Our laboratory customers fill and empty small vessels by hand all day, and manual pipettes tire their thumbs. We want a single-channel electronic pipette, held in one hand, that draws and delivers a set volume into disposable tips.

1. Volume: 100 to 1,200 µL, set in steps of 1 µL. After calibration the error stays within 1% of full volume. A further 100 µL at least is pushed out to clear the tip.
2. Speed: a full draw takes 2.5 s at most.
3. Tips: standard 1,000 µL tips, 71 mm long, mouth 7.4 mm inside and 8.8 mm outside. They fit a cone 6.8 mm across at its end that widens by 0.07 mm per mm.
4. Use: either hand works it alone. The display reads easily with the tip upright. Dosing and keys take 3.5 N at most. The same hand throws off a tip with 25 N at most.
5. Size: at most 310 mm long without a tip, at most 35 mm wide where the lower three fingers close, and at most 170 g with a tip.
6. Rough use: it survives 50 N when a tip is pushed on, 40 N where a finger doses, and 45 N where one ejects or carries.
7. Hygiene: everything that sample vapour reaches comes off without tools and bears 121 °C steam for 20 minutes. The rest is wiped with 70% ethanol.
8. Power: at least 600 full cycles on a charge. It charges at 5 V, 1 A from a micro USB B plug (overmould 10.6 × 8.5 mm), and in our existing hangers, which touch two round 3 mm pins, 52.4 mm over their ends.
9. Supply: 10,000 a year. We mould plastics and rubber and turn small metal parts. Our mould tools take two slides at most, and assembly is by hand.

The designer's answer:

**What the volume asks of the piston**

The liquid should touch only the tip, so a piston moves an air cushion above it. A piston in the liquid would need a new seal for every sample.

The diameter sets both length and resolution. At 8 mm the area is π/4 × 8² = 50.3 mm², and a 24.7 mm stroke sweeps 1,240 µL. That leaves about 2% for the stretch of the air cushion and a little for calibration. Another 2.5 mm blows out 126 µL.

A 6 mm piston needs 43.9 mm of stroke. Stroke costs length twice, once below the seal and once above, so the pipette would grow by 38 mm and pass 310 mm. A 10 mm piston is shorter, but 0.1 mm of play then costs 7.9 µL instead of 5.0.

**Turning steps into microlitres**

A stepper motor turns a screw of 0.8 mm pitch. With 200 steps a turn, one step is 0.004 mm, or 0.2 µL. At 15 turns a second the piston moves 12 mm/s and fills the tip in 24.7 / 12 = 2.1 s.

I estimate the seal's drag at 2 to 3.3 N. With thread friction of 0.2 the screw needs about 0.65 N mm per newton, so 2.2 N mm at worst. The 20 mm square motor should give about 5 N mm at that speed. The next common frame, 28 mm, weighs about 100 g, over half the mass allowed.

The greased thread locks itself at rest, so the windings can be off between moves. Its play is the price of a plain acetal nut. The controller takes it up in the dose's own direction before it counts. A flag on the slider cuts a light beam at the piston's zero, so zero is checked in every cycle.

**A piston that lets go without tools**

The piston must leave with the parts that are steamed. A screwed coupling needs access, and a return spring would load the motor on every stroke. Instead, a 6 × 4 mm magnet in the slider pulls the piston up by a head of magnetic stainless steel. I expect 7 to 11 N, at least twice the drag.

When the lower part is pulled off, its cap strips the piston from the magnet. A fall can do the same. A ledge in the tip holder therefore stops the piston exactly where the slider's lower stop lies, and a homing run picks it up again.

**Sealing through heat and reversal**

An 8 × 1.5 mm EPDM O-ring sits in a 10.5 mm bore. The gap is 1.25 mm, so it is squeezed 17%. In a plain groove it would shift at each reversal and lose volume. A fixed spring presses it into a 45° seat with 0.42 N/mm × 16.5 mm = 6.9 N, more than the drag.

The holder, retainer and cap are PVDF, which stands the steam and most vapours. Polypropylene is softer at that heat, while the spring keeps pressing. The piston is 316 stainless, ground and polished where the ring slides, and drilled out to save weight.

**Where things sit in the hand**

Tip, piston, screw and motor share one axis, which keeps the grip narrow. Above the motor the head leans back 22°, so the display faces up toward the eye. Hook, trigger and thumb button lie on the centre plane for either hand.

The housing splits into front and rear. Openings for panel, keys and battery then lie along the mould's pull, and the board and drive are laid in from behind. A left and right split would put the seam through the display.

If the shells held the motor and nut directly, the screw's alignment would depend on the seam. One chassis in glass-filled PBT carries motor, slider rails, sensor and the thread for the lower part. Its mould opens front to back with one slide above and one below, which is our limit. Ribs in the front shell bear on its foot and take the push when a tip is fitted.

**Throwing off the tip**

The button travels 6 mm. Its arm passes over the motor to a rod behind the drive, which pushes a ring and sleeve down onto the tip's collar. The first 2 mm are free at the shortest reach, so tips with wide mouths can seat. The sleeve is threaded onto the ring to set that gap, and a squeezed O-ring keeps the setting.

The rod stands 13.4 mm off the axis, which is the cost of a slim grip. The thumb presses about 20 mm in front of the axis, so 45 N bends the rod by up to 45 × 33.4 = 1,503 N mm where it enters the button. On the tube's 5.16 mm³ section that gives 291 MPa, plus 6 MPa of compression, which hard-drawn 304 tube bears, as it yields above about 500 MPa.

The ring snaps onto the rod, and a hand-turned nut holds the tip holder. Pull the ring, undo the nut, and the lower part comes out.

**A trigger that spares its switch**

The trigger slides 0.8 mm on a stem in a 17 mm guide. Its spring gives about 0.8 N at rest and the switch adds 1.5 N. A hard squeeze ends on the guide, where 40 N over 16.8 mm² is 2.4 MPa, while the switch still has 0.5 mm to give.

The five keys are one silicone mat. The board squeezes its rim against the face, which seals the key holes against wiping.

**Power**

A 740 mAh cell drops onto three spring pins, so nobody handles a plug. One of 920 mAh would run the motor for about 790 cycles where 600 are asked, and weigh 3.5 g more. The charging socket is soldered to the board's back, which sets its middle level with the middle of the housing's opening. The two pins that meet the hanger are turned brass, gilded over nickel. Their collars sit against the board's edge, so a knock doesn't load the solder.

**Making 10,000 a year**

This number pays for moulds. The shells, hook and door are PC-ABS. The shells' general wall is 1.3 mm, since 1.6 mm would add about 4.5 g, and their screw bosses stand along the pull. Tip holder, cap, nut and sleeve have threads that unscrew from the mould, so they carry flats, flutes or ribs that stop them turning. Pads, key mat and socket cover are moulded elastomers. The lead screw, piston, piston head and contacts are turned, and the window is die-cut.

Motor, sensor, switches, display, charging socket, battery, magnet, O-rings and screws are bought.

**Order of assembly**

1. Lock the screw to the motor. Lay the slider between the chassis rails, run the screw in, then fix motor and sensor.
2. Bond the ejector rod into its button and pass it through spring and chassis.
3. Bond panel and window to the front shell. Add key mat, board and contacts.
4. Screw in the drive, plug in its leads and lay in the socket cover.
5. Fit hook and trigger to the rear shell and close the housing. Add pads, battery and door.
6. Build the lower part, clamp it with the nut and snap on the ejector.
7. Home, test for leaks and calibrate by weighing water.

**Check against the brief**

- Range and step: met, 1,240 µL swept and 0.2 µL a step. Clearing the tip: met, 126 µL more.
- Error within 1%: to be tested by weighing.
- Full draw: 2.1 s by calculation. The motor's torque on a nearly flat cell is to be tested.
- Tips: met, the cone is 6.8 mm across at its end and widens by 0.07 mm per mm.
- Either hand: hook, trigger and thumb button suit both, being on the centre plane. Reaching the keys with the holding hand and reading the display: to be tested with users.
- Dosing and keys: estimated at 2.9 N, to be tested.
- Ejection: estimated at 19 N, to be tested, since tips and the force that seats them vary.
- Length: met, about 280 mm over the corner pads. Grip width: met, at most 32 mm at the hook.
- Mass: missed. I estimate 180 g with a tip, against 170 g. The motor takes 42 g, the two shells 40 g and the battery 14.5 g. The steel piston and stiff rod add to it, and I keep them for sealing and ejection. Before release 10 g more must come off. The cell can give up 1 g at most, since 600 of its 640 cycles must remain, and 10 g from the shell walls alone would leave them 0.6 mm thick. What the rear shell's inner walls, the chassis, the tip holder and the lead screw can spare has to be worked out piece by piece, together with the loads they carry. The model doesn't have this saving yet.
- 50, 45 and 40 N loads: to be tested, above all the chassis foot, which bears on ribs at its front only, and the shells' 1.3 mm walls, of which the flutes across the grip leave 0.8 mm. Their stresses have to be worked out before release, and foot or walls thickened where they fall short.
- Removal without tools: met in layout. The ring's snap is uncertain, between 20 and 39 N, and is to be tested. If it proves too stiff, the jaws' bead must be lowered.
- Steam: materials chosen for it, sealing afterwards to be tested. Ethanol on the polycarbonate nut and window, the PC-ABS shells and the ABS parts: to be tested.
- Cycles: not shown yet. Both windings at full current draw 2 × 3.7 / 8 = 0.93 A, so the cell runs the motor for 2,880 s. At 4.5 s of motion a cycle that is about 640, against 600. Display, controller and the cell's ageing aren't in this sum and must be added before release. If they cost more than the 40 cycles to spare, a larger cell is needed, which adds mass.
- Charging: the fit is met, with a socket opening of 11.6 × 8.8 mm and pins 52.4 mm over their ends. The charging circuit isn't drawn. It must be designed to charge the 740 mAh cell no faster than its maker allows. It and the socket are still to be tested.
- Moulds: the chassis tool takes both slides allowed. The count for the other tools isn't shown and has to be settled before they are ordered.

design.py (build123d, millimetres) builds the pieces and their assembly, and ends with product, the parts list, where each made piece names the folder of its shop programs. Its other words: bodies: what moves as one, the first standing still; joins: how the copies of a body hold; joints: a tree, each at 0 in the pose drawn; after: joints that move first; holds_by: the pair that keeps a setting, or hand, or load; loose: taken away before the rest moves; stops: copies that meet at the end of a range; couples: gears, screws, belts and cables; followers: pushed along until they touch; springs: their two ends; order: each copy with the way it comes from, and how far; show: about six seconds of the product at work; stands: false if it is held, hung or bolted down; comes_out: pulls right out; along: threaded on before the wire is fixed; limbs: a latch, tab or flap that bends as part of its piece; yearly: how many are made in a year; spec: the ratings, loads, sizes and flows of such a product; turn: leaves its place by turning; harnesses: wires and cables with their ends, holds and runs, cut to length. Part 1 of 2:

FILE: design.py
"""Single-channel electronic pipette, 1200 uL."""
import math
from bisect import bisect
from functools import cache
from itertools import accumulate

from build123d import *


# The head leans back. Its frame: x across, y up the face from the panel's foot, z out of the face; a depth is -z.
TILT = 22
FACE_UP, FACE_OUT = Vector(0, 1, 0).rotate(Axis.X, 90 - TILT), Vector(0, 0, 1).rotate(Axis.X, 90 - TILT)
HEAD = Plane((0, -7, 286), (1, 0, 0), FACE_OUT).location
UPRIGHT = HEAD.inverse()

# Housing, in the head's frame: y, half width, depth of front, seam and back, fullness of front and back
ROWS = [(-112, 12.4, 39, 53, 73, 2.5, 2.3), (-66, 13.7, 18.5, 34.2, 55.2, 2.7, 2.3), (-36, 14.3, 5.5, 22.1, 43.7, 2.7, 2.4),
        (-24, 14.9, 0.6, 17.8, 39.4, 2.7, 2.6), (-12, 16.4, -3, 14.4, 36, 2.8, 3.1), (0, 18.7, -4.3, 11.5, 34.2, 3, 4),
        (15, 21, -4.3, 9.2, 33.5, 3.2, 5), (35, 22.2, -4.3, 8, 33.5, 3.4, 5.5), (53.5, 22.2, -4.3, 8, 33.5, 3.4, 5.5)]
CROWN_R = 7
CROWN = [(0.43, 0.11, 0.9, 0.97), (0.71, 0.34, 0.7, 0.88), (0.9, 0.7, 0.42, 0.62), (1, 1.4, 0.12, 0.08)]  # rise, inset, share of both depths
TOP, SEAM = ROWS[-1][0] + CROWN_R, ROWS[-1][3]
WALL, FACE_WALL, DRAFT, RIM, LIP, EDGE = 1.3, 2.4, 1.5, 0.65, 1, 1.3
GRIP_Z = 173
GROOVE_Z, GROOVE_PITCH, GROOVES, GROOVE_R, GROOVE_DEPTH = 185, 10.5, 6, 8, 0.5
PAD_AT, PAD_R, PAD_W, PAD_T, PAD_DEPTHS = (14, 52.4), 7.6, 3.2, 5, (3.3, 23)
CONTACT_Y, CONTACT_D, CONTACT_OUT, CONTACT_R = 34.6, 3, 6.1, 1
COLLAR, TAIL_D, TAIL = (4.4, 1), 1.6, 4.1
USB_W, USB_H, USB_DEPTH = 11.6, 8.8, 8.5  # room for a micro USB B plug's overmould of 10.6 x 8.5
SOCKET, SOCKET_Y = (7.5, 5.6, 2.6), 55.6  # its mouth stands 0.4 past the board's edge
TETHER_X, TETHER_D = 8.6, 1.6

# Face
PANEL_T, PANEL_TOP, PANEL_RIM, WINDOW_FOOT = 1, 55.5, 1.4, 31.3
DISPLAY_Y, DISPLAY = 41.6, (36, 15, 2.8)
APERTURE = (31.4, 13)  # leaves the window a land to be bonded on
KEYS_Y, KEY_PLAY, KEY_PROUD, KEY_TRAVEL = 15, 0.2, 1, 0.2
MAT_EDGE, MAT_T, MAT_RIM, MAT_SQUEEZE, CUSHION_W = [(14.4, 3.2), (16.6, 15), (18, 27), (18, 33.4)], 0.6, 1.2, (0.4, 0.2), 1.8
KEY_SHAPES = {"arrow": (11.2, 7.7), "side": (15.2, 6.6), "power": (5.2, 0)}  # chord and height of a D, or a diameter
KEYS = {"up": ("arrow", 0, KEYS_Y + 4.6, 0), "down": ("arrow", 0, KEYS_Y - 4.6, 180), "back": ("side", -10.7, KEYS_Y, 90),
        "enter": ("side", 10.7, KEYS_Y, -90), "power": ("power", -13.3, 27.7, 0)}

# Board, battery and trigger
BOARD_T, BOARD_BACK = 1, SEAM - TAIL_D / 2
BOARD_FRONT = BOARD_BACK - BOARD_T
BOARD_EDGE = [(14.3, -5), (17.4, 15), (19.1, 32), (19.1, 46), (17.4, 48.5), (17.4, 54), (15.4, 56.2), (8, 56.2), (6, 58)]
CONTACT_X = max(x for x, _ in BOARD_EDGE) + COLLAR[1]  # a contact's collar seats on the board's edge, which takes a knock on the pin
BOARD_PROPS = [(-13.2, 19), (13.2, 19)]  # back the board behind the keys
MOTOR_PLUG, SENSOR_PLUG = (4.3, -1.9), (-4.3, -1.9)
KEY_SWITCH, TRIGGER_SWITCH = (4.2, 3.2, 1.7, 2.5, 2.4, KEY_TRAVEL), (6.2, 6.2, 2.6, 4.3, 3, 1.2)  # body, height, plunger, travel until solid
BATTERY, BATTERY_Y, BAY_FLOOR, FLOOR_T, FOAM = (25, 30, 9), 38.5, 18, 1.4, (18, 18, 5)
BAY_W, BAY_Y0, BAY_Y1, BAY_WALL, DOOR_DEPTH, TONGUE_W = 25.6, 15.5, 54.3, 1.5, 31.2, 6
PINS_AT, PINS_BODY, PIN_PITCH, DOOR_SCREW, DOOR_SEAT = (0, 34), (8, 2.8, 9.8), 2.54, (0, 19.8), 31.6
EAR_AT, EAR_R, TRIGGER_Y0, TRIGGER_Y1, TRIGGER_GAP, BRIDGE_T = (-0.3, 12.3), 4.1, -5.3, 12, 0.25, 2.4
STEM_Y, STEM_D, GUIDE_D, TRIGGER_SEAT, TRIGGER_TRAVEL, TRIGGER_LASH, TRIGGER_ROOM, WASHER_T = 5.2, 4.2, 6.6, 32, 0.8, 0.1, 0.6, 0.5
HOOK_Y, HOOK_DEPTH, HOOK_TENON, HOOK_PILOT = -16, 40, (10, 3.6, 1.2), 4.5
HOOK = [(0, 0, 0, 15, 6.6), (1, 5, 8, 14.4, 4.6), (1.2, 10, -2, 14, 4.2), (-0.8, 19, -24, 14, 4), (-5.6, 25.7, -48, 13, 3.8),
        (-9, 28.2, -60, 9.5, 3), (-10.7, 29, -65, 3, 1.2)]  # y, depth, turn, width, thickness

# Tapping screws
SCREW_D, PILOT, CLEAR, BOSS_D, WELL_D, WELL_FLOOR, SCREW_HEAD = 2, 1.55, 2.2, 4.2, 4.2, 1.2, 1.66
pair = lambda x, y: [(-x, y), (x, y)]
TOP_SCREWS, BOARD_SCREWS, NECK_SCREWS = pair(9.5, 51.6), pair(11.6, 0), pair(9.5, -9.9)
GRIP_SCREWS, CHASSIS_SCREWS, TAB_T = pair(8.8, -84), pair(8.8, -67), 2.4  # both pairs clamp tabs of the chassis on bosses of the front shell
GRIP_SEAT, HOOK_SEAT = 49.5, HOOK_DEPTH - HOOK_TENON[2] - WELL_FLOOR
tab_depth = lambda places: (HEAD.position.Y + places[0][1] * FACE_UP.Y) / FACE_OUT.Y  # where these screws pass the piston's axis

# Tip and tip holder: tip 1000 on tip cone 1000
TIP_L, TIP_BORE, CONE_D, TAPER, CONE_L, CONE_SEAT = 71, 7.4, 6.8, 0.07, 13, 9
CONE_Z = TIP_L - CONE_SEAT
SEAL_Z, SEAL_W, SEAL_BORE, CORD, RETAINER_H = 130, 2.8, 10.5, 1.5, 4
STOP_BORE = 6.4  # a ledge in the holder stops the piston within the magnet's reach
FLANGE_Z, NOSE_Z, FLANGE_D, FLANGE_FLATS = 160.5, 166.5, 15.7, 14.9
CAP_THREAD, CAP_SPIGOT, CAP_H, CAP_ROOF = (13, 0.75), 3.5, 8.5, 1.5
NUT_Z, NUT_H, NUT_D, FLUTES, NUT_THREAD = 158.5, 13.8, (18.7, 22), 4, (17, 1)

# Drive
PISTON_D, PISTON_Z, PISTON_L, PISTON_BORE, PISTON_FLOOR = 8, 103.3, 42, 6.8, 1.5
PISTON_HEAD, HEAD_SEAT, HEAD_SHANK, MAGNET = (9, 2), (7, 4), (7.03, 3.5), (6, 4)
STROKE, BLOW_OUT, LEAD_THREAD, NUT_L = 24.7, 2.5, (5, 0.8), 10  # the stroke sweeps 1240 uL: the air cushion takes 2%
LOWEST, HIGHEST = -BLOW_OUT - 0.5, STROKE + 1  # the hard stops lie beyond the counted travel
MAGNET_Z = PISTON_Z + PISTON_L + PISTON_HEAD[1]
SLIDER_Z, ROOF_Z, SLIDER_W, SLIDER_H, TUBE_D, FLAG_H = MAGNET_Z + 0.2, 178.8, 9.2, 5.5, 8.2, 4.5
TUBE_L = ROOF_Z - LOWEST - SLIDER_Z
HUB_Z, HUB_D, HUB_L, SPINDLE_L, SET_SCREW_AT = SLIDER_Z + TUBE_L + SLIDER_H + HIGHEST, 8, 8, 35.5, 5
RELIEF, SPIGOT = (3.9, 2), (3.6, 2)
MOTOR_Z, MOTOR_W, MOTOR_L, MOTOR_HOLES, MOTOR_PILOT, SHAFT_D, SHAFT_L, SHAFT_FLAT = 223, 20, 24, 15.4, (15, 1.5), 4, 7.5, 1.5  # NEMA 8
CORNERS = [(x * MOTOR_HOLES / 2, y * MOTOR_HOLES / 2) for x in (-1, 1) for y in (-1, 1)]
HUB_BORE = HUB_Z + HUB_L - MOTOR_Z + SHAFT_L  # the shaft's end bears on the bore's floor
PLATE_T, FOOT_T, RAIL_T, RAIL_W = 3.2, 2, 1.8, 10
SENSOR_AT, SENSOR_EAR, SENSOR_T = (0, 5.6, SLIDER_Z + TUBE_L), 7, 1.6  # the flag cuts the beam from the piston's zero down to the lower stop

# Ejector
SLOT_W, SILL_Z, BUTTON_Z, BUTTON_H, EJECT = 18, 257.7, 258.5, 14.2, 6
BUTTON_LEVEL = 9.5
ARM_DROP, SKIRT_DROP, SKIRT_Y = 4, 5, -13.3
ROD_D, ROD_WALL, ROD_Y, ROD_Z, ROD_GRIP, ROD_CHAMFER, LUG_D, LUG_H = 4, 0.7, 13.4, 157, 8, 0.3, 7.4, 13.5
CATCH_AT, CATCH_D, CATCH_W, CATCH_RAMP, BEAD_D, JAW_GAP = 10, 3.6, 0.6, 0.45, 3.7, 2.2  # the rod's groove and the jaws' bead
ROD_L = BUTTON_Z + ROD_GRIP - ROD_Z
TIP_GAP = 2  # at the shortest reach, so that a tip with a wide mouth can seat; the sleeve is drawn screwed home
SLEEVE_Z, RING_Z, RING_H, RING_D = TIP_L + TIP_GAP, 155.5, 4.5, 22.8
REACH_THREAD, REACH_L, FRICTION_SEAT, FRICTION_CORD = (19, 0.75), 5, (20.6, 4), 1
FRICTION_STEP = (20.3, 2)  # backs the friction ring, so that it stays in the sleeve's seat at every reach

# Springs: wire, outside, active coils, free length, fitted length
SEAL_SPRING_Z = SEAL_Z + CORD + RETAINER_H
SPRINGS = {"seal": (0.75, 11.1, 6, 44, NOSE_Z - CAP_SPIGOT - SEAL_SPRING_Z), "ejector": (0.5, 5.5, 20, 42, BUTTON_Z - ARM_DROP - MOTOR_Z),
           "trigger": (0.5, 8.2, 5, 17.5, TRIGGER_SEAT - BAY_FLOOR)}
STEM_END = BOARD_BACK + TRIGGER_SWITCH[3] + TRIGGER_LASH + SCREW_HEAD + WASHER_T
BASE = (Align.CENTER, Align.CENTER, Align.MIN)
HANGING = (Align.CENTER, Align.CENTER, Align.MAX)


def deep(depth):
    """The plane at a depth behind the face."""
    return Plane.XY.offset(-depth)


def profile(*points):
    """Half a section through a round piece, from (diameter, z)."""
    return Face(Wire.make_polygon([(d / 2, 0, z) for d, z in points]))


def posts(places, d, start, end, draft=0.7):
    """Round bosses or pins along the pull, d across at the depth start and growing toward end."""
    far = d + 2 * abs(end - start) * math.tan(math.radians(draft))
    post = Solid.revolve(profile((0, -start), (d, -start), (far, -end), (0, -end)), 360, Axis.Z)
    return [Pos(*at) * post for at in places]


def drawn(outline, start, end, draft=1):
    """A flat outline carried from one depth to another, shrinking by the draft."""
    face = Pos(0, 0, -start) * outline.face()
    return Solid.extrude_taper(face if (face.normal_at().Z > 0) == (end < start) else -face, Vector(0, 0, start - end), draft)


def rounded(w, h, r, at=(0, 0)):
    with BuildSketch() as outline, Locations(at):
        RectangleRounded(w, h, r)
    return outline.sketch


# ---- The housing's form

def even(rows, count=44):
    """Rows at steps that shorten toward the last, on curves through the given ones that never overshoot them."""
    steps = [math.hypot(b[0] - a[0], b[1] - a[1], (b[4] - a[4]) / 2) for a, b in zip(rows, rows[1:])]
    rates = [[(v - u) / h for u, v in zip(a, b)] for a, b, h in zip(rows, rows[1:], steps)]
    slopes = [rates[0], *([2 * p * q / (p + q) if p * q > 0 else 0 for p, q in zip(a, b)] for a, b in zip(rates, rates[1:])), rates[-1]]
    run = [0, *accumulate(steps)]
    for i in range(count):
        s = run[-1] * (1 - (1 - i / (count - 1)) ** 1.2)
        k = min(bisect(run, s), len(steps)) - 1
        t, h = (s - run[k]) / steps[k], steps[k]
        yield [(1 + 2 * t) * (1 - t) ** 2 * a + t * (1 - t) ** 2 * h * p + t * t * (3 - 2 * t) * b + t * t * (t - 1) * h * q
               for a, b, p, q in zip(rows[k], rows[k + 1], slopes[k], slopes[k + 1])]


def laid(inset):
    """The housing's rows, so far inside its skin, closed by the crown."""
    rows, radius = [], CROWN_R - inset
    for before, (y, half, front, seam, back, *full), after in zip([ROWS[0], *ROWS], ROWS, [*ROWS[1:], ROWS[-1]]):
        across = lambda i: inset * math.hypot(1, (after[i] - before[i]) / (after[0] - before[0]))
        rows.append((y, half - across(1), front + across(2), seam, back - across(4), *full))
    y, half, front, seam, back, *full = rows[-1]
    return list(even(rows + [(y + radius * rise, half - radius * side, seam + (front - seam) * f, seam, seam + (back - seam) * b, *full)
                             for rise, side, f, b in CROWN]))


def arch(y, half, foot, crest, n, face, spans):
    """Half a section: a superellipse from the depth foot to crest, which leans in by the draft and is flattened at the depth face."""
    lean = math.tan(math.radians(DRAFT)) * abs(foot - crest)
    blend = lambda d: max(d, 0) if abs(d) > EDGE else (d + EDGE) ** 2 / (4 * EDGE)
    turns = [k * math.pi / 400 for k in range(401)]
    rise = [0, *(math.sin(t) ** (2 / n) for t in turns[1:-1]), 0]
    fine = [Vector((half - lean * r) * math.copysign(abs(math.cos(t)) ** (2 / n), math.cos(t)), y, -face - blend(foot + (crest - foot) * r - face))
            for t, r in zip(turns, rise)]
    run = [0, *accumulate((b - a).length for a, b in zip(fine, fine[1:]))]
    spots = [(bisect(run, s := run[-1] * k / spans) - 1, s) for k in range(1, spans)]
    points = [fine[0], *(fine[i] + (fine[i + 1] - fine[i]) * ((s - run[i]) / (run[i + 1] - run[i])) for i, s in spots), fine[-1]]
    ways = [Vector(-lean, 0, way * (foot - crest)).normalized() * (run[-1] / spans) for way in (1, -1)]
    return Wire([Edge.make_spline(points, ways, parameters=list(range(spans + 1)), scale=False), Edge.make_line(fine[-1], fine[0])])


@cache
def form(side, inset=0, past=0):
    """The front (1) or rear (-1) half of the housing's body, inset from its skin and reaching past the seam."""
    return Solid.make_loft([arch(y, half, seam + past, front, n_front, inset * FACE_WALL / WALL, 28) if side > 0 else arch(y, half, seam - past, back, n_back, -9, 16)
                            for y, half, front, seam, back, n_front, n_back in laid(inset)])


def lap(inset, high):
    """The step along the seam by which the rear shell enters the front one."""
    return Solid.make_loft([Wire.make_polygon([(half, y, -seam - 0.6), (half - 0.06, y, high - seam), (0.06 - half, y, high - seam), (-half, y, -seam - 0.6)])
                            for y, half, _, seam, *_ in laid(inset)])


def below_grip():
    return UPRIGHT * Solid.make_box(200, 300, 100, Plane((-100, -150, GRIP_Z - 100)))


def girth(half, z):
    """The curve in which a level cuts one half of the grip."""
    return (HEAD * half & Pos(0, 0, z) * Face.make_rect(80, 80)).edges().sort_by(SortBy.LENGTH)[-1]


def grip_grooves():
    """Shallow flutes across the front of the grip, which run out toward the seam."""
    for k in range(GROOVES):
        edge = girth(form(1), GROOVE_Z + k * GROOVE_PITCH)
        spots = [(edge @ (i / 16), (edge % (i / 16)).cross(Vector(0, 0, 1)), 1 - 2 * (i / 8 - 1) ** 6) for i in range(17)]
        path = Edge.make_spline([p + out * math.copysign(GROOVE_R - GROOVE_DEPTH * share, out.dot(p)) for p, out, share in spots])
        yield UPRIGHT * Solid.sweep(Face(Wire.make_circle(GROOVE_R, Plane(path @ 0, (0, 0, 1), path % 0))), Wire(path))


# ---- Outlines that pieces share

def panel_outline(grow=0):
    with BuildSketch() as outline:
        with BuildLine():
            ThreePointArc((-14.5, 3.2), (0, -0.6), (14.5, 3.2))
            ThreePointArc((14.5, 3.2), (17.9, 29), (18.6, PANEL_TOP))
            Line((18.6, PANEL_TOP), (-18.6, PANEL_TOP))
            ThreePointArc((-18.6, PANEL_TOP), (-17.9, 29), (-14.5, 3.2))
        make_face()
        fillet(outline.vertices(), 3.2)
        if grow:
            offset(amount=grow)
    return outline.sketch


def window_outline(grow=0):
    with BuildSketch() as outline:
        add(panel_outline(grow - PANEL_RIM))
        split(bisect_by=Plane.XZ.offset(grow - WINDOW_FOOT), keep=Keep.BOTTOM)
        fillet(outline.vertices().group_by(Axis.Y)[0], 1.6 + grow)
    return outline.sketch


def key_outline(kind, grow=0):
    chord, high = KEY_SHAPES[kind]
    with BuildSketch() as outline:
        if high:
            with BuildLine():
                bow = ThreePointArc((chord / 2, -high / 2), (0, high / 2), (-chord / 2, -high / 2))
                Line(bow @ 1, bow @ 0)
            make_face()
            fillet(outline.vertices(), 1.5)
        else:
            Circle(chord / 2)
        if grow:
            offset(amount=grow)
    return outline.sketch


KEY_PLACES = {name: Location((x, y), turn) for name, (_, x, y, turn) in KEYS.items()}


def key_holes():
    return [KEY_PLACES[name] * drawn(key_outline(kind), FACE_WALL + 0.5, -1, -1) for name, (kind, *_) in KEYS.items()]


def pad_outline(width):
    with BuildSketch() as outline:
        SlotArc(Edge.make_circle(PAD_R, start_angle=-8, end_angle=98), width)
    return outline.sketch


PAD_PLACES = [Location(PAD_AT), Location((-PAD_AT[0], PAD_AT[1]), 90)]


def pad_seats(width, start, end):
    return [place * drawn(pad_outline(width), start, end, -1) for place in PAD_PLACES]


def trigger_blank(gap=0, travel=0):
    """The trigger's side view, right across the neck: a round ear, and a wing that widens to the back."""
    (y, depth), r = EAR_AT, EAR_R + gap
    top, foot, ear = TRIGGER_Y1 + gap, TRIGGER_Y0 - gap, travel - depth
    with BuildPart() as blank:
        with BuildSketch(Plane.YZ) as side:
            with BuildLine():
                ThreePointArc((y - r, ear), (y, ear + r), (y + r, ear))
                Polyline((y + r, ear), (y + r + 0.1, ear - 4.4), (top - 3.2, ear - 9), (top - 0.3, ear - 15), (top, -45), (foot, -45),
                         (foot + 0.4, ear - 8), (y - r - 0.1, ear - 3), (y - r, ear))
            make_face()
            fillet(side.vertices().filter_by_position(Axis.Y, -40, ear - 1), 3)
        extrude(amount=30, both=True)
    return blank.part


def seam_notches():
    """What both shells leave open at the seam: for the contacts, the socket and its cover's tether."""
    contacts = Solid.make_cylinder(CONTACT_D / 2 + 0.05, 60, Plane((-30, CONTACT_Y, -SEAM), z_dir=(1, 0, 0)))
    w, front, back = USB_W / 2, USB_H / 2 - USB_DEPTH, -USB_H / 2 - USB_DEPTH
    mouth = [(w, front), (w + 0.1, -SEAM), (w, back), (-w, back), (-w - 0.1, -SEAM), (-w, front)]
    tether = Solid.make_cylinder(TETHER_D / 2 + 0.05, 4, Plane((TETHER_X, TOP - 3, -SEAM), z_dir=(0, 1, 0)))
    return [contacts, tether, Solid.extrude(Face(Wire.make_polygon([(x, TOP - 3.5, z) for x, z in mouth])), (0, 8, 0))]


def gusset(x, root, edge):
    """A rib on the grip's wall; root and edge are (y, lowest z, highest z)."""
    ends = [Wire.make_polygon([(x - t, y, z0), (x + t, y, z0), (x + t, y, z1), (x - t, y, z1)]) for (y, z0, z1), t in ((root, 0.8), (edge, 0.65))]
    return UPRIGHT * Solid.make_loft(ends, ruled=True)


# ---- Housing

def front_openings():
    lintel = lambda y: BUTTON_Z + BUTTON_H + (-9.2 - y) * math.tan(math.radians(TILT + 1))
    ends = [Plane.XZ.offset(-y) * rounded(SLOT_W + wider, lintel(y) - SILL_Z, 1.2, (0, (lintel(y) + SILL_Z) / 2)).wire() for y, wider in ((-7, -0.1), (-20, 0.4))]
    return [drawn(panel_outline(0.1), PANEL_T, -1, -2), drawn(rounded(*APERTURE, 0.8, (0, DISPLAY_Y)), FACE_WALL + 0.5, 0, -2), *key_holes(),
            UPRIGHT * Solid.make_loft(ends, ruled=True), *pad_seats(PAD_W + 0.1, PAD_DEPTHS[0] + PAD_T / 2, -1)]


def make_front_shell():
    with BuildPart() as room:
        add(form(1, WALL, 1.6))
        add(pad_seats(PAD_W + 2.6, SEAM + 3, 0), mode=Mode.SUBTRACT)
        add(posts(TOP_SCREWS + BOARD_SCREWS + NECK_SCREWS, BOSS_D, BOARD_FRONT, 0, 1), mode=Mode.SUBTRACT)
        for places in (GRIP_SCREWS, CHASSIS_SCREWS):
            add(posts(places, BOSS_D, tab_depth(places) - TAB_T / 2, tab_depth(places) - 20), mode=Mode.SUBTRACT)
        for x in (-4, 4):  # shoulders on the chassis's drafted foot take the push on a tip
            add(gusset(x, (-14, GRIP_Z + FOOT_T - 0.14, GRIP_Z + 12), (-8.3, GRIP_Z + FOOT_T - 0.08, GRIP_Z + 4)), mode=Mode.SUBTRACT)
        add(gusset(0, (-15, SILL_Z - 12, SILL_Z - 0.1), (SKIRT_Y + 0.05, SILL_Z - 11, SILL_Z - 0.9)), mode=Mode.SUBTRACT)  # guides the ejector button under the thumb
    with BuildPart() as shell:
        add(form(1))
        add(list(grip_grooves()), mode=Mode.SUBTRACT)
        add(lap(RIM, LIP + 0.15), mode=Mode.SUBTRACT)
        add(room.part, mode=Mode.SUBTRACT)
        add(front_openings(), mode=Mode.SUBTRACT)
        add([*seam_notches(), trigger_blank(TRIGGER_GAP, TRIGGER_ROOM), below_grip()], mode=Mode.SUBTRACT)
        add(posts(TOP_SCREWS + BOARD_SCREWS + NECK_SCREWS, PILOT, 1.7, SEAM), mode=Mode.SUBTRACT)
        for places in (GRIP_SCREWS, CHASSIS_SCREWS):
            add(posts(places, PILOT, tab_depth(places) - 8, tab_depth(places)), mode=Mode.SUBTRACT)
    return shell.part


def bay_outline(grow=0):
    return rounded(BAY_W + 2 * grow, BAY_Y1 - BAY_Y0 + 2 * grow, 0.6 + grow, (0, (BAY_Y0 + BAY_Y1) / 2))


HOUSING_SCREWS = [(TOP_SCREWS, BOARD_BACK + 1), (NECK_SCREWS, BOARD_BACK + 1), (GRIP_SCREWS, GRIP_SEAT)]  # places, depth of the head


def rear_openings():
    wells = [well for places, seat in HOUSING_SCREWS for well in posts(places, WELL_D, seat, seat + 28)]
    return [drawn(bay_outline(), BAY_FLOOR, 36, -0.6), drawn(bay_outline(1), DOOR_DEPTH, 36, -2), *wells,
            drawn(rounded(HOOK_TENON[0] + 0.1, HOOK_TENON[1] + 0.1, 1, (0, HOOK_Y)), HOOK_DEPTH - HOOK_TENON[2], 45, -1),
            *pad_seats(PAD_W + 0.1, PAD_DEPTHS[1] - PAD_T / 2, 36)]


def make_rear_shell():
    floor = BAY_FLOOR - FLOOR_T
    with BuildPart() as room:
        add(form(-1, WALL, 1.6))
        add(pad_seats(PAD_W + 2.6, PAD_DEPTHS[1] - PAD_T / 2 - 1.5, 36), mode=Mode.SUBTRACT)
        add(drawn(bay_outline(BAY_WALL), floor, 36, -0.6), mode=Mode.SUBTRACT)
        add(posts(GRIP_SCREWS, WELL_D + 2, GRIP_SEAT - WELL_FLOOR, 70) + posts(GRIP_SCREWS, BOSS_D, tab_depth(GRIP_SCREWS) + TAB_T / 2, GRIP_SEAT), mode=Mode.SUBTRACT)
        for x in (-3.1, 3.1):  # shoulders under the chassis's plate
            add(gusset(x, (19, MOTOR_Z - PLATE_T - 10, MOTOR_Z - PLATE_T), (12, MOTOR_Z - PLATE_T - 2, MOTOR_Z - PLATE_T)), mode=Mode.SUBTRACT)
    with BuildPart() as guide:  # a bridge behind the trigger takes a hard squeeze
        add(drawn(rounded(15, BAY_Y0 - TRIGGER_Y0 + 0.8, 0.5, (0, (BAY_Y0 + TRIGGER_Y0) / 2 - 1.3)), BAY_FLOOR - BRIDGE_T, 36, -0.6))
        add(drawn(rounded(36, 1.2, 0.3, (0, TRIGGER_Y0 - 1.1)), BAY_FLOOR - BRIDGE_T, 36, -0.6))  # a rib ties it to the screws' wells and both sides
        add(form(-1, WALL / 2), mode=Mode.INTERSECT)
        add(trigger_well(), mode=Mode.SUBTRACT)
        add(posts([(0, STEM_Y)], GUIDE_D + 0.4, STEM_END, floor + 0.5, 1))
        add(posts([(0, STEM_Y)], GUIDE_D, TRIGGER_SEAT - TRIGGER_TRAVEL, BAY_FLOOR - 0.5, 0.5))  # guides the whole stem; its end is the trigger's stop
    with BuildPart() as wells:
        add(posts(NECK_SCREWS, WELL_D + 2, BOARD_FRONT, 40))
        add(form(-1, 0.3, 10), mode=Mode.INTERSECT)
        add(posts(TOP_SCREWS, WELL_D + 2, BOARD_BACK, floor + 0.5))
        add(posts(BOARD_PROPS, 2.2, BOARD_BACK, floor + 0.5))
    with BuildPart() as shell:
        add(form(-1))
        add(lap(RIM + 0.08, LIP))
        add(drawn(rounded(HOOK[0][3], HOOK[0][4], 3.2, (0, HOOK_Y)), HOOK_DEPTH, HOOK_DEPTH - 7, -18))  # the hook's foot
        add(room.part, mode=Mode.SUBTRACT)
        add([*seam_notches(), trigger_blank(TRIGGER_GAP, TRIGGER_ROOM), below_grip()], mode=Mode.SUBTRACT)
        with Locations((0, CONTACT_Y, -SEAM)):
            Box(60, CONTACT_D + 0.1, LIP + 1, align=BASE, mode=Mode.SUBTRACT)
        with Locations((TETHER_X, TOP - 1, -SEAM)):
            Box(TETHER_D + 0.1, 4, LIP + 1, align=BASE, mode=Mode.SUBTRACT)
        add([guide.part, wells.part])
        add(rear_openings(), mode=Mode.SUBTRACT)
        add(door_boss())
        add(drawn(rounded(PINS_BODY[0] + 0.6, PINS_BODY[1] + 0.6, 0.4, PINS_AT), BAY_FLOOR + 0.1, floor - 1, -3), mode=Mode.SUBTRACT)  # for the battery's connector
        add([tongue_slot(), hook_pocket()], mode=Mode.SUBTRACT)
        add(stem_bore(), mode=Mode.SUBTRACT)
        for places, seat in [*HOUSING_SCREWS, ([(0, HOOK_Y)], HOOK_DEPTH)]:
            add(posts(places, CLEAR, seat + 0.1, seat - 8), mode=Mode.SUBTRACT)
    return shell.part


def trigger_well():
    y0, y1 = TRIGGER_Y0 - TRIGGER_GAP, TRIGGER_Y1 + TRIGGER_GAP
    return drawn(rounded(17.5, y1 - y0 - 0.8, 0.5, (0, (y0 + y1) / 2)), BAY_FLOOR, 40, -1)


def stem_bore():
    return posts([(0, STEM_Y)], STEM_D + 0.2, STEM_END - 0.1, TRIGGER_SEAT, 0.5)


def tongue_slot():  # for the door's tongue
    return drawn(rounded(TONGUE_W + 0.4, 3, 0.3, (0, BAY_Y1 + 1)), DOOR_DEPTH, BAY_FLOOR - FLOOR_T - 1, -0.6)


def hook_pocket():
    return drawn(rounded(11, 4.4, 2, (0, HOOK_Y)), HOOK_SEAT, 30, -1)


def door_boss():
    with BuildPart() as boss:  # its rib holds the battery over its connector
        add(posts([DOOR_SCREW], BOSS_D, DOOR_SEAT - 1, BAY_FLOOR - 0.5))
        add(drawn(rounded(1.2, 8.4, 0.3, (0, DOOR_SCREW[1] - 1.1)), DOOR_SEAT - 1, BAY_FLOOR - 0.5, -0.5))
        add(posts([DOOR_SCREW], PILOT, DOOR_SEAT - 7.5, DOOR_SEAT), mode=Mode.SUBTRACT)
    return boss.part


def make_battery_door():
    with BuildPart() as door:
        add(drawn(bay_outline(0.85), DOOR_DEPTH, 36, 1))
        add(form(-1), mode=Mode.INTERSECT)
        add(drawn(rounded(TONGUE_W, 2.4, 0.3, (0, BAY_Y1 + 1)), DOOR_DEPTH, DOOR_DEPTH - 1.1))
        add(posts([DOOR_SCREW], WELL_D + 1.8, DOOR_SEAT - 1, DOOR_DEPTH + 0.2, 2))
        add(posts([DOOR_SCREW], WELL_D, DOOR_SEAT, 36, 2) + posts([DOOR_SCREW], CLEAR, 25, 36, 0), mode=Mode.SUBTRACT)
    return door.part


def make_trigger():
    with BuildPart() as room:
        add(form(-1, WALL, 6.5))
        add(posts([(0, STEM_Y)], SPRINGS["trigger"][1] + 0.6, TRIGGER_SEAT, 40, 2), mode=Mode.SUBTRACT)  # seat of the spring
    with BuildPart() as trigger:
        add(form(-1, -0.3, 5.5))
        add(trigger_blank(), mode=Mode.INTERSECT)
        add(room.part, mode=Mode.SUBTRACT)
        add(posts([(0, STEM_Y)], STEM_D, STEM_END, TRIGGER_SEAT + 0.5, 0.5))
        add(posts([(0, STEM_Y)], PILOT, STEM_END + 7, STEM_END - 0.1), mode=Mode.SUBTRACT)
    return trigger.part


def make_finger_hook():
    with BuildPart() as hook:
        for y, depth, turn, width, thick in HOOK:
            with BuildSketch(Location((0, y, -depth), (turn, 0, 0))):
                Ellipse(width / 2, thick / 2)
        loft()
        add(drawn(rounded(*HOOK_TENON[:2], 1), 0, -HOOK_TENON[2]))
        add(posts([(0, 0)], PILOT, HOOK_PILOT, -2), mode=Mode.SUBTRACT)
    return hook.part


def make_corner_pad():
    with BuildPart() as pad:
        extrude(pad_outline(PAD_W), amount=PAD_T / 2, both=True)
        fillet(pad.edges().filter_by(Plane.XY), 1.2)
    return pad.part


def make_socket_cover():
    under = -WALL - 0.1
    with BuildPart() as cover:
        with BuildSketch():
            add(rounded(USB_W + 2.4, USB_H + 1.4, 1.5, (0, 0.9)))
            add(rounded(7, 3, 1.4, (TETHER_X - 2, SEAM - USB_DEPTH)))  # the strap that it folds back on
        extrude(amount=0.8)
        extrude(rounded(USB_W + 0.4, USB_H + 0.2, 0.6), amount=-1.4)
        add(drawn(rounded(8, 1.6, 0.6, (-2.5, USB_H / 2 + 0.6)), -0.5, -4, 2))  # the tab to pull it by
        with Locations((TETHER_X, SEAM - USB_DEPTH)):  # a stud, shut in between the shells
            add(Solid.revolve(profile((0, 0), (TETHER_D, 0), (TETHER_D, under), (2.6, under), (2.6, under - 0.4), (1.2, under - 1.4), (0, under - 1.4)), 360, Axis.Z))
    return cover.part


def make_face_panel():
    with BuildPart() as panel:
        add(drawn(panel_outline(), PANEL_T, 0))
        add([drawn(window_outline(0.1), PANEL_T, -1, -1), *key_holes()], mode=Mode.SUBTRACT)
    return panel.part


def make_window():
    with BuildPart() as window:
        extrude(window_outline(), amount=PANEL_T, dir=(0, 0, 1))
    return window.part


def make_key_mat():
    """Five keys on one web. The board presses its rim against the face's wall, which seals the keys' holes; two arms cushion the display."""
    web, (rim_squeeze, cushion_squeeze) = FACE_WALL + MAT_T, MAT_SQUEEZE
    with BuildSketch() as outline:
        Polygon(*MAT_EDGE, *[(-x, y) for x, y in MAT_EDGE[::-1]], align=None)
        fillet(outline.vertices().group_by(Axis.Y)[0], 3)
    with BuildPart() as mat:
        extrude(outline.sketch.moved(Pos(0, 0, -FACE_WALL)), amount=FACE_WALL - BOARD_FRONT - rim_squeeze)
        with BuildSketch(deep(web)):
            add(outline.sketch)
            offset(amount=-MAT_RIM)
        extrude(amount=-BOARD_FRONT, mode=Mode.SUBTRACT)
        with BuildSketch(deep(FACE_WALL)), Locations(*pair(MAT_EDGE[-1][0] - CUSHION_W / 2, DISPLAY_Y - 1)):
            Rectangle(CUSHION_W, DISPLAY[1] + 1)
        extrude(amount=FACE_WALL - BOARD_FRONT + DISPLAY[2] - cushion_squeeze)
        add([KEY_PLACES[name] * drawn(key_outline(kind, -KEY_PLAY), FACE_WALL, -KEY_PROUD) for name, (kind, *_) in KEYS.items()])
        fillet(mat.edges().group_by(Axis.Z)[-1], 0.8)
        add(posts([(x, y) for _, x, y, _ in KEYS.values()], 2.6, BOARD_FRONT - KEY_SWITCH[3], web, 5))
    return mat.part


def make_contact():
    with BuildPart() as contact:
        revolve(profile((0, -TAIL), (TAIL_D, -TAIL), (TAIL_D, -COLLAR[1]), (COLLAR[0], -COLLAR[1]), (COLLAR[0], 0),
                        (CONTACT_D, 0), (CONTACT_D, CONTACT_OUT), (0, CONTACT_OUT)), Axis.Z)
        fillet(contact.edges().sort_by(Axis.Z)[-1], CONTACT_R)
    return contact.part


def make_board():
    with BuildPart() as board:
        with BuildSketch():
            Polygon(*BOARD_EDGE, *[(-x, y) for x, y in BOARD_EDGE[::-1]], align=None)
            with Locations(*TOP_SCREWS, *BOARD_SCREWS):
                Circle(CLEAR / 2, mode=Mode.SUBTRACT)
        extrude(amount=BOARD_T)
    return board.part


# ---- Drive

def make_chassis():
    roof, top, gap = ROOF_Z - GRIP_Z, MOTOR_Z - GRIP_Z, SLIDER_W / 2 + 0.12
    nose = NOSE_Z - GRIP_Z
    with BuildPart() as foot:
        with BuildSketch(Plane.XZ):
            Rectangle(30, FOOT_T, align=(Align.CENTER, Align.MIN))
        extrude(amount=20, both=True, taper=0.6)
        extrude(foot_outline(), amount=FOOT_T, dir=(0, 0, 1), mode=Mode.INTERSECT)
    with BuildPart() as plate:
        with BuildSketch(Plane.XZ), Locations((0, top)):
            Rectangle(30, 2 * PLATE_T)
        extrude(amount=20, both=True, taper=0.6)
        with BuildSketch(Plane.XY.offset(top)):
            RectangleRounded(MOTOR_W, MOTOR_W, (MOTOR_W - MOTOR_HOLES) / 2)
            with Locations((0, ROD_Y - 3)):
                SlotCenterToCenter(7, LUG_D, rotation=90)
        extrude(amount=-PLATE_T, mode=Mode.INTERSECT)
    with BuildPart() as chassis:
        with BuildSketch(Plane.XZ), Locations(*pair(gap + RAIL_T / 2, (roof + top - PLATE_T) / 2)):
            Rectangle(RAIL_T, top - PLATE_T - roof + 1)
        extrude(amount=RAIL_W / 2, both=True, taper=0.6)
        add([foot.part, plate.part])
        revolve(profile((0, nose), (NUT_THREAD[0], nose), (NUT_THREAD[0], roof - 0.3), (TUBE_D + 1, roof), (0, roof)), Axis.Z)
        add(list(chassis_bores()), mode=Mode.SUBTRACT)
        add([chassis_tabs(GRIP_SCREWS), chassis_tabs(CHASSIS_SCREWS)])
        with BuildSketch(Plane.XZ), Locations(*pair(SENSOR_EAR, SENSOR_AT[2] - GRIP_Z)):
            Circle(BOSS_D / 2)
        extrude(amount=SENSOR_AT[1], both=True, taper=0.6)
        with BuildSketch(Plane.XZ), Locations(*pair(SENSOR_EAR, SENSOR_AT[2] - GRIP_Z)):
            Circle(PILOT / 2 + 0.05)
        extrude(amount=SENSOR_AT[1], both=True, mode=Mode.SUBTRACT)
    return chassis.part


def chassis_tabs(places):
    """Two tabs on the rails, whose faces lean as the bosses do; a slot along the chassis's own pull passes each screw."""
    depth, x = tab_depth(places), places[1][0]
    z = on_face(depth, *places[1]).position.Z - GRIP_Z
    with BuildPart() as tabs:
        with BuildSketch(Plane.XZ), Locations(*pair(x - 0.3, z)):
            RectangleRounded(5.2, 5.8, 0.6)
        extrude(amount=4, both=True, taper=0.6)
        with BuildSketch(Plane.XZ), Locations(*pair(x, z)):
            SlotOverall(CLEAR + 0.8, CLEAR, rotation=90)
        extrude(amount=4, both=True, mode=Mode.SUBTRACT)
        with Locations(Location((0, 0, z), (-TILT, 0, 0))):
            Box(30, TAB_T, 10, mode=Mode.INTERSECT)
    return tabs.part


def chassis_bores():
    """From above: the motor's seat and holes, and a slot for the rod. From below: the room for the piston's cap, the rod's guide, and a way for the motor's screws."""
    roof, top, nose, guide = ROOF_Z - GRIP_Z, MOTOR_Z - GRIP_Z, NOSE_Z - GRIP_Z, ROD_D / 2 + 0.1
    with BuildPart() as upper:
        with Locations((0, 0, top)):
            Cylinder(MOTOR_PILOT[0] / 2 + 0.05, MOTOR_PILOT[1] + 0.1, align=HANGING)
            Cylinder(HUB_D / 2 + 0.4, PLATE_T, align=HANGING)
            with Locations(*CORNERS):
                Cylinder(CLEAR / 2, PLATE_T, align=HANGING)
        with BuildSketch(Plane.XY.offset(top)), Locations((0, ROD_Y)):
            SlotCenterToCenter(0.6, 2 * guide, rotation=90)
        extrude(amount=-PLATE_T, taper=0.5)
    with BuildPart() as lower:
        revolve(profile((0, nose), (14, nose), (13.8, roof - 1.8), (TUBE_D + 0.3, roof - 1.8), (TUBE_D + 0.3, roof), (0, roof)), Axis.Z)
        with Locations((0, ROD_Y, nose)):
            Cylinder(guide, FOOT_T - nose, align=BASE)
        with Locations(*[(x, y, nose) for x, y in CORNERS]):
            Cylinder(WELL_D / 2, FOOT_T - nose, align=BASE)
    return upper.part, lower.part


def foot_outline():
    """The chassis's foot shuts the end of the grip."""
    edges = [girth(form(side, WALL + 0.12, 1.6), GRIP_Z) for side in (1, -1)]
    spots = [edge @ (i / 13) - (0, 0, GRIP_Z) for edge in edges for i in range(1, 13)]
    return Face(Wire(Edge.make_spline(sorted(spots, key=lambda p: math.atan2(p.Y, p.X)), periodic=True)))


def make_slider():  # the controller takes up its thread's play before it counts a dose
    top, seat, pocket = TUBE_L + SLIDER_H, MAGNET[0] - 0.1, MAGNET_Z + MAGNET[1] - SLIDER_Z
    with BuildPart() as slider:
        with BuildSketch(Plane.XY.offset(TUBE_L)):
            RectangleRounded(SLIDER_W, SLIDER_W, 0.8)
        extrude(amount=SLIDER_H, taper=0.6)
        with BuildSketch(Plane.XY.offset(TUBE_L)), Locations((0, SLIDER_W / 2 + 1)):  # the flag
            Rectangle(1.1, 3.6)
        extrude(amount=FLAG_H, taper=0.6)
        revolve(profile((0, 0), (TUBE_D - 0.6, 0), (TUBE_D, TUBE_L), (0, TUBE_L)), Axis.Z)
        revolve(profile((0, 0), (seat, 0), (seat, pocket), (5.65, pocket), (5.2, top - NUT_L), (LEAD_THREAD[0], top - NUT_L), (LEAD_THREAD[0], top), (0, top)),
                Axis.Z, mode=Mode.SUBTRACT)
    return slider.part


def make_lead_screw():  # runs in PTFE grease; its centre hole isn't drawn
    d, root, start = LEAD_THREAD[0], RELIEF[0], SPIGOT[1] - SPINDLE_L
    with BuildPart() as screw:
        revolve(profile((0, -SPINDLE_L), (SPIGOT[0], -SPINDLE_L), (SPIGOT[0], start), (d, start + 0.7), (d, -RELIEF[1]), (root, -RELIEF[1]), (root, 0),
                        (HUB_D, 0), (HUB_D, HUB_L), (0, HUB_L)), Axis.Z)
        with Locations((0, 0, HUB_L)):
            Hole(SHAFT_D / 2, HUB_BORE)
        with Locations(Location((0, 0, SET_SCREW_AT), (90, 0, 0))):
            Cylinder(SCREW_D / 2, HUB_D, align=BASE, mode=Mode.SUBTRACT)
    return screw.part


def make_motor():
    with BuildPart() as motor:
        Box(MOTOR_W, MOTOR_W, MOTOR_L, align=BASE)
        chamfer(motor.edges().filter_by(Axis.Z), 2)
        Cylinder(MOTOR_PILOT[0] / 2, MOTOR_PILOT[1], align=HANGING)
        Hole(SHAFT_D / 2 + 0.02, MOTOR_L - 4)
        with Locations(*CORNERS):
            Hole(SCREW_D / 2, 3.5)
    return motor.part


def make_motor_shaft():
    with BuildPart() as shaft:
        revolve(profile((0, -SHAFT_L), (SHAFT_D - 0.6, -SHAFT_L), (SHAFT_D - 0.02, 0.3 - SHAFT_L), (SHAFT_D - 0.02, MOTOR_L - 4.05), (0, MOTOR_L - 4.05)), Axis.Z)
        with Locations((0, -SHAFT_FLAT - 1, -SHAFT_L)):
            Box(SHAFT_D, 2, 5.5, align=BASE, mode=Mode.SUBTRACT)
    return shaft.part


def make_home_sensor():
    with BuildPart() as sensor:
        with Locations((0, SENSOR_T / 2)):
            Box(2 * SENSOR_EAR + 4, SENSOR_T, 4)
        with Locations((0, 1.8)):
            Box(7, 4.8, 4)
        with Locations((0, 0.6)):
            Box(2.2, 4, 4, mode=Mode.SUBTRACT)
        with Locations(*[Location(at, (90, 0, 0)) for at in ((-SENSOR_EAR, 0, 0), (SENSOR_EAR, 0, 0))]):
            Hole(CLEAR / 2)
    return sensor.part


# ---- Lower part

def make_tip_holder():
    seal, flange, top = SEAL_Z - CONE_Z, FLANGE_Z - CONE_Z, NOSE_Z - CONE_Z
    end, floor = PISTON_Z + LOWEST - CONE_Z, top - CAP_SPIGOT - 0.5
    outside = [(CONE_D - 0.4, 0), (CONE_D + 0.02, 0.3), (CONE_D + TAPER * CONE_L, CONE_L), (8.2, CONE_L + 2), (13.4, seal + 2), (13.9, flange - 0.4),
               (14.3, flange), (FLANGE_D - 0.12, flange), (FLANGE_D, top)]
    # a lead-in, the O-ring's bore, and a seat of 45 degrees that wedges the ring onto the piston
    inside = [(CAP_THREAD[0], top), (CAP_THREAD[0], floor), (11.82, floor), (11.3, seal + SEAL_W + 1), (SEAL_BORE, seal + SEAL_W), (SEAL_BORE, seal + 0.2),
              (8.9, seal - 0.6), (8.35, end), (STOP_BORE, end), (4.8, CONE_L), (4.2, 0)]
    with BuildPart() as holder:
        revolve(profile(*outside, *inside), Axis.Z)
        with BuildSketch(Plane.XY.offset(top)), Locations((0, FLANGE_FLATS / 2 + 1), (0, -FLANGE_FLATS / 2 - 1)):  # flats hold it while a thread is turned
            Rectangle(10, 2)
        extrude(amount=flange - top, taper=-0.6, mode=Mode.SUBTRACT)
    return holder.part


def make_piston():  # a cup, ground and polished
    cone, (seat, sunk) = PISTON_FLOOR + PISTON_BORE / 2 / math.tan(math.radians(70)), HEAD_SEAT
    with BuildPart() as piston:
        revolve(profile((0, 0), (PISTON_D - 0.6, 0), (PISTON_D, 0.8), (PISTON_D, PISTON_L), (seat, PISTON_L), (seat, PISTON_L - sunk), (PISTON_BORE, PISTON_L - sunk),
                        (PISTON_BORE, cone), (0, PISTON_FLOOR)), Axis.Z)
    return piston.part


def make_piston_head():  # magnetic steel: it hangs on the slider's magnet
    (d, h), (shank, length) = PISTON_HEAD, HEAD_SHANK
    with BuildPart() as head:
        revolve(profile((0, -length), (shank - 0.4, -length), (shank, 0.5 - length), (shank, 0), (d - 0.6, 0), (d, 0.3), (d, h - 0.1), (d - 0.2, h), (0, h)), Axis.Z)
    return head.part


def make_seal_retainer():  # its nose stands on the O-ring alone
    nose = RETAINER_H - 1.2
    with BuildPart() as retainer:
        revolve(profile((PISTON_D + 0.15, 0), (SEAL_BORE - 0.15, 0), (SEAL_BORE - 0.1, nose), (11.1, nose), (11.13, RETAINER_H), (PISTON_D + 0.23, RETAINER_H)), Axis.Z)
    return retainer.part


def make_piston_cap():  # its roof strips the piston off the magnet when the lower part is taken off
    roof = CAP_H - CAP_ROOF
    with BuildPart() as cap:
        revolve(profile((PISTON_HEAD[0] + 0.6, -CAP_SPIGOT), (CAP_THREAD[0], -CAP_SPIGOT), (CAP_THREAD[0], 0), (13.75, 0), (13.58, CAP_H), (TUBE_D + 0.2, CAP_H),
                        (TUBE_D + 0.2, roof), (PISTON_HEAD[0] + 0.4, roof)), Axis.Z)
        with Locations((0, 0, 1)), PolarLocations(7.6, 2 * FLUTES):
            Cone(1.3, 1.5, CAP_H, align=BASE, mode=Mode.SUBTRACT)
    return cap.part


def make_lock_nut():
    shoulder, thread = FLANGE_Z - NUT_Z, NOSE_Z - NUT_Z - 0.5
    with BuildPart() as flute:
        with Locations(Location((NUT_D[1] / 2 + 1.7, 0, NUT_H - 4.2), (0, 2, 0))):
            Sphere(3)
            Cylinder(3, NUT_H, align=HANGING)
    with BuildPart() as nut:
        revolve(profile((14.2, 0), (NUT_D[0], 0), (NUT_D[1], NUT_H), (NUT_THREAD[0], NUT_H), (NUT_THREAD[0], thread), (FLANGE_D + 0.4, thread),
                        (FLANGE_D + 0.28, shoulder), (14.35, shoulder)), Axis.Z)
        with PolarLocations(0, FLUTES):
            add(flute.part, mode=Mode.SUBTRACT)
    return nut.part


def make_tip():
    collar, ribs, knee = TIP_L - 11.5, TIP_L - 21, 22
    with BuildPart() as tip:
        with BuildSketch(Plane.XY.offset(collar)), PolarLocations(3.9, 12):
            Rectangle(0.75, 0.8)
        extrude(amount=ribs - collar, taper=0.6)
        revolve(profile((0.8, 0), (1.7, 0), (6.6, knee), (7.6, ribs), (7.8, collar), (8.58, collar), (8.8, TIP_L), (TIP_BORE, TIP_L),
                        (TIP_BORE - TAPER * CONE_L, TIP_L - CONE_L), (6.3, ribs), (5.5, knee)), Axis.Z)
    return tip.part


# ---- Ejector

def make_ejector_button():
    half, stop, level = SLOT_W / 2 - 0.2, SILL_Z + EJECT - BUTTON_Z, BUTTON_LEVEL
    with BuildPart() as ledge:
        with BuildSketch(Plane.XY.offset(level)) as plan:
            Polygon((-half, -9.2), (-half, -16), (1.4 - half, -25), (half - 1.4, -25), (half, -16), (half, -9.2), align=None)
            fillet(plan.vertices().filter_by_position(Axis.Y, -17, -15), 20)
            fillet(plan.vertices().group_by(Axis.Y)[0], 4.5)
        extrude(amount=6, both=True, taper=1)
        with BuildSketch(Plane.YZ) as side:
            Polygon((-8, stop), (-8, BUTTON_H), (-13.5, BUTTON_H), (-17.5, BUTTON_H - 1.9), (-26, BUTTON_H - 2.7), (-26, stop + 2.4), (-19.5, stop + 2.4),
                    (-15.5, stop), align=None)
            fillet(side.vertices().filter_by_position(Axis.X, -20, -13), 3)
        extrude(amount=SLOT_W, both=True, mode=Mode.INTERSECT)
        rims = [e for e in ledge.edges() if abs(e.center().Z - level) > 0.5 and abs((e % 0.5).Z) < 0.8]
        fillet([e for e in rims if e.center().Y < (-9.5 if abs(e.center().X) > 1 else -24)], 1.1)
    with BuildPart() as button:
        add(ledge.part)
        add(ledge_hollow(), mode=Mode.SUBTRACT)
        with BuildSketch(Plane.XY.offset(level + 1.5)):
            with BuildLine():
                bow = ThreePointArc((0.2 - half, -11.1), (0, SKIRT_Y), (half - 0.2, -11.1))
                Polyline(bow @ 1, (half - 0.2, -9.4), (0.2 - half, -9.4), bow @ 0)
            make_face()
        extrude(amount=level + 1.5 + SKIRT_DROP, dir=(0, 0, -1), taper=1)
        with BuildSketch(Plane.XY.offset(level)):  # the arm over the motor
            with Locations((0, ROD_Y)):
                Circle(LUG_D / 2)
            with Locations((0, 0.5)):
                Rectangle(3, 22)
        extrude(amount=-level - ARM_DROP, taper=1)
        add(posts([(0, ROD_Y)], ROD_D + 0.1, -ROD_GRIP, ARM_DROP, 0.6), mode=Mode.SUBTRACT)
    return button.part


def ledge_hollow():
    """Cores the root of the thumb ledge from below."""
    with BuildPart() as hollow:
        with BuildSketch(Plane.YZ):
            Polygon((-20.5, 0), (-11, 0), (-11, BUTTON_LEVEL + 1), (-14, BUTTON_LEVEL + 1), (-20.5, BUTTON_LEVEL - 1.9), align=None)
        extrude(amount=SLOT_W, both=True)
        add(drawn(rounded(SLOT_W - 4, 12, 1, (0, -16)), 0, -BUTTON_H), mode=Mode.INTERSECT)
    return hollow.part


def catch(d, neck, z):
    """The flanks of the rod's groove or the jaws' bead, as (diameter, z) upward."""
    return [(d, z - CATCH_W / 2 - CATCH_RAMP), (neck, z - CATCH_W / 2), (neck, z + CATCH_W / 2), (d, z + CATCH_W / 2 + CATCH_RAMP)]


def make_ejector_rod():
    bore = ROD_D - 2 * ROD_WALL
    with BuildPart() as rod:
        revolve(profile((bore, 0), (ROD_D - 2 * ROD_CHAMFER, 0), (ROD_D, 2 * ROD_CHAMFER), *catch(ROD_D, CATCH_D, CATCH_AT), (ROD_D, ROD_L), (bore, ROD_L)), Axis.Z)
    return rod.part


def make_ejector_ring():
    end, floor, socket = -FRICTION_SEAT[1] - REACH_L, ROD_Z - RING_Z, ROD_D + 0.13
    step, drop = FRICTION_STEP
    with BuildPart() as ring:
        with BuildSketch(), Locations((0, ROD_Y)):
            Circle(LUG_D / 2)
        extrude(amount=LUG_H, taper=0.6)
        revolve(profile((0, end), (REACH_THREAD[0], end), (REACH_THREAD[0], -drop), (step, -drop), (step, 0), (RING_D, 0), (RING_D - 0.1, RING_H),
                        (0, RING_H)), Axis.Z)
        revolve(profile((0, end), (16.2, end), (16.4, 1.5), (19.3, 1.5), (19.5, RING_H), (21.8, LUG_H), (0, LUG_H)), Axis.Z, mode=Mode.SUBTRACT)
        with Locations((0, ROD_Y)):  # the rod pushes on the socket's floor; the bead lies slack in its groove, under a wide mouth
            add(Solid.revolve(profile((0, floor), (ROD_D + 0.05, floor), *catch(socket, BEAD_D, floor + CATCH_AT)[:3], (ROD_D + 1.4, LUG_H), (0, LUG_H)), 360, Axis.Z),
                mode=Mode.SUBTRACT)
        add(drawn(rounded(JAW_GAP, 12, 0.3, (0, ROD_Y)), -RING_H, -LUG_H, -1), mode=Mode.SUBTRACT)  # the slit leaves two sprung jaws
    return ring.part


def make_ejector_sleeve():
    top, shoulder, (seat, sunk) = RING_Z - SLEEVE_Z, 57.3, FRICTION_SEAT
    end = top - sunk - REACH_L - 0.5
    with BuildPart() as sleeve:
        with BuildSketch(Plane.XY.offset(shoulder + 1.3)), PolarLocations(7.95, 4):  # ribs hold it on the core while the threaded collar unscrews
            Rectangle(1.4, 1)
        extrude(amount=3, taper=0.6)
        revolve(profile((8, 0), (10.4, 0), (10.6, 2), (10.9, 2), (16.1, shoulder), (21.2, shoulder + 4.5), (22.4, shoulder + 14), (RING_D, top),
                        (seat + 0.5, top), (seat, top - 0.6), (seat, top - sunk), (REACH_THREAD[0], top - sunk), (REACH_THREAD[0], end), (18.1, end),
                        (17.8, shoulder + 5.5), (13.9, shoulder + 1), (8.7, 3), (8.04, 2)), Axis.Z)
    return sleeve.part

def make_spring(name):
    wire, outer, _, _, fitted = SPRINGS[name]
    with BuildPart() as spring:
        Cylinder(outer / 2, fitted, align=BASE)
        Hole(outer / 2 - wire)
    return spring.part


# ---- Bought parts

def make_display():
    with BuildPart() as display:
        Box(*DISPLAY, align=BASE)
    return display.part


def make_switch(sizes=KEY_SWITCH):
    *body, _, plunger, travel = sizes
    with BuildPart() as switch:
        Box(*body, align=BASE)
        with Locations((0, 0, body[2])):
            Hole(plunger / 2 + 0.03, travel + 0.8)
    return switch.part


def make_switch_plunger(sizes=KEY_SWITCH):
    *body, high, d, _ = sizes
    with BuildPart() as plunger, Locations((0, 0, high)):
        Cylinder(d / 2, high - body[2] + 0.8, align=HANGING)
    return plunger.part


def make_battery_connector():  # its pins are drawn as the battery presses them in, by half their stroke
    with BuildPart() as connector:
        Box(*PINS_BODY, align=HANGING)
        with GridLocations(PIN_PITCH, 0, 3, 1):
            Cylinder(0.55, BAY_FLOOR - BOARD_BACK, align=HANGING)
    return connector.part


def make_usb_socket():
    w, length, high = SOCKET
    with BuildPart() as socket:
        Box(*SOCKET, align=HANGING)
        with Locations((0, length / 2, -high / 2)):  # the mouth
            Box(w - 0.6, 9.2, high - 0.7, mode=Mode.SUBTRACT)
    return socket.part


def make_battery():
    with BuildPart() as battery:
        Box(*BATTERY, align=HANGING)
        fillet(battery.edges().filter_by(Axis.Y), 2)
    return battery.part


def make_battery_pad():
    with BuildPart() as pad:
        Box(*FOAM, align=HANGING)
    return pad.part


def make_o_ring(bore=PISTON_D, cord=CORD):
    with BuildPart() as ring:
        Torus((bore + cord) / 2, cord / 2)
    return ring.part


def make_magnet():
    with BuildPart() as magnet:
        Cylinder(MAGNET[0] / 2, MAGNET[1], align=BASE)
        chamfer(magnet.edges().filter_by(GeomType.CIRCLE), 0.2)
    return magnet.part


def make_tapping_screw(length):
    with BuildPart() as screw:
        revolve(profile((0, -length), (0.4, -length), (SCREW_D, 1.6 - length), (SCREW_D, 0), (3.8, 0), (3.8, 0.96), (2.6, SCREW_HEAD), (0, SCREW_HEAD)), Axis.Z)
        with Locations((0, 0, SCREW_HEAD)):
            Box(1.9, 0.4, 0.8, align=HANGING, mode=Mode.SUBTRACT)
            Box(0.4, 1.9, 0.8, align=HANGING, mode=Mode.SUBTRACT)
    return screw.part
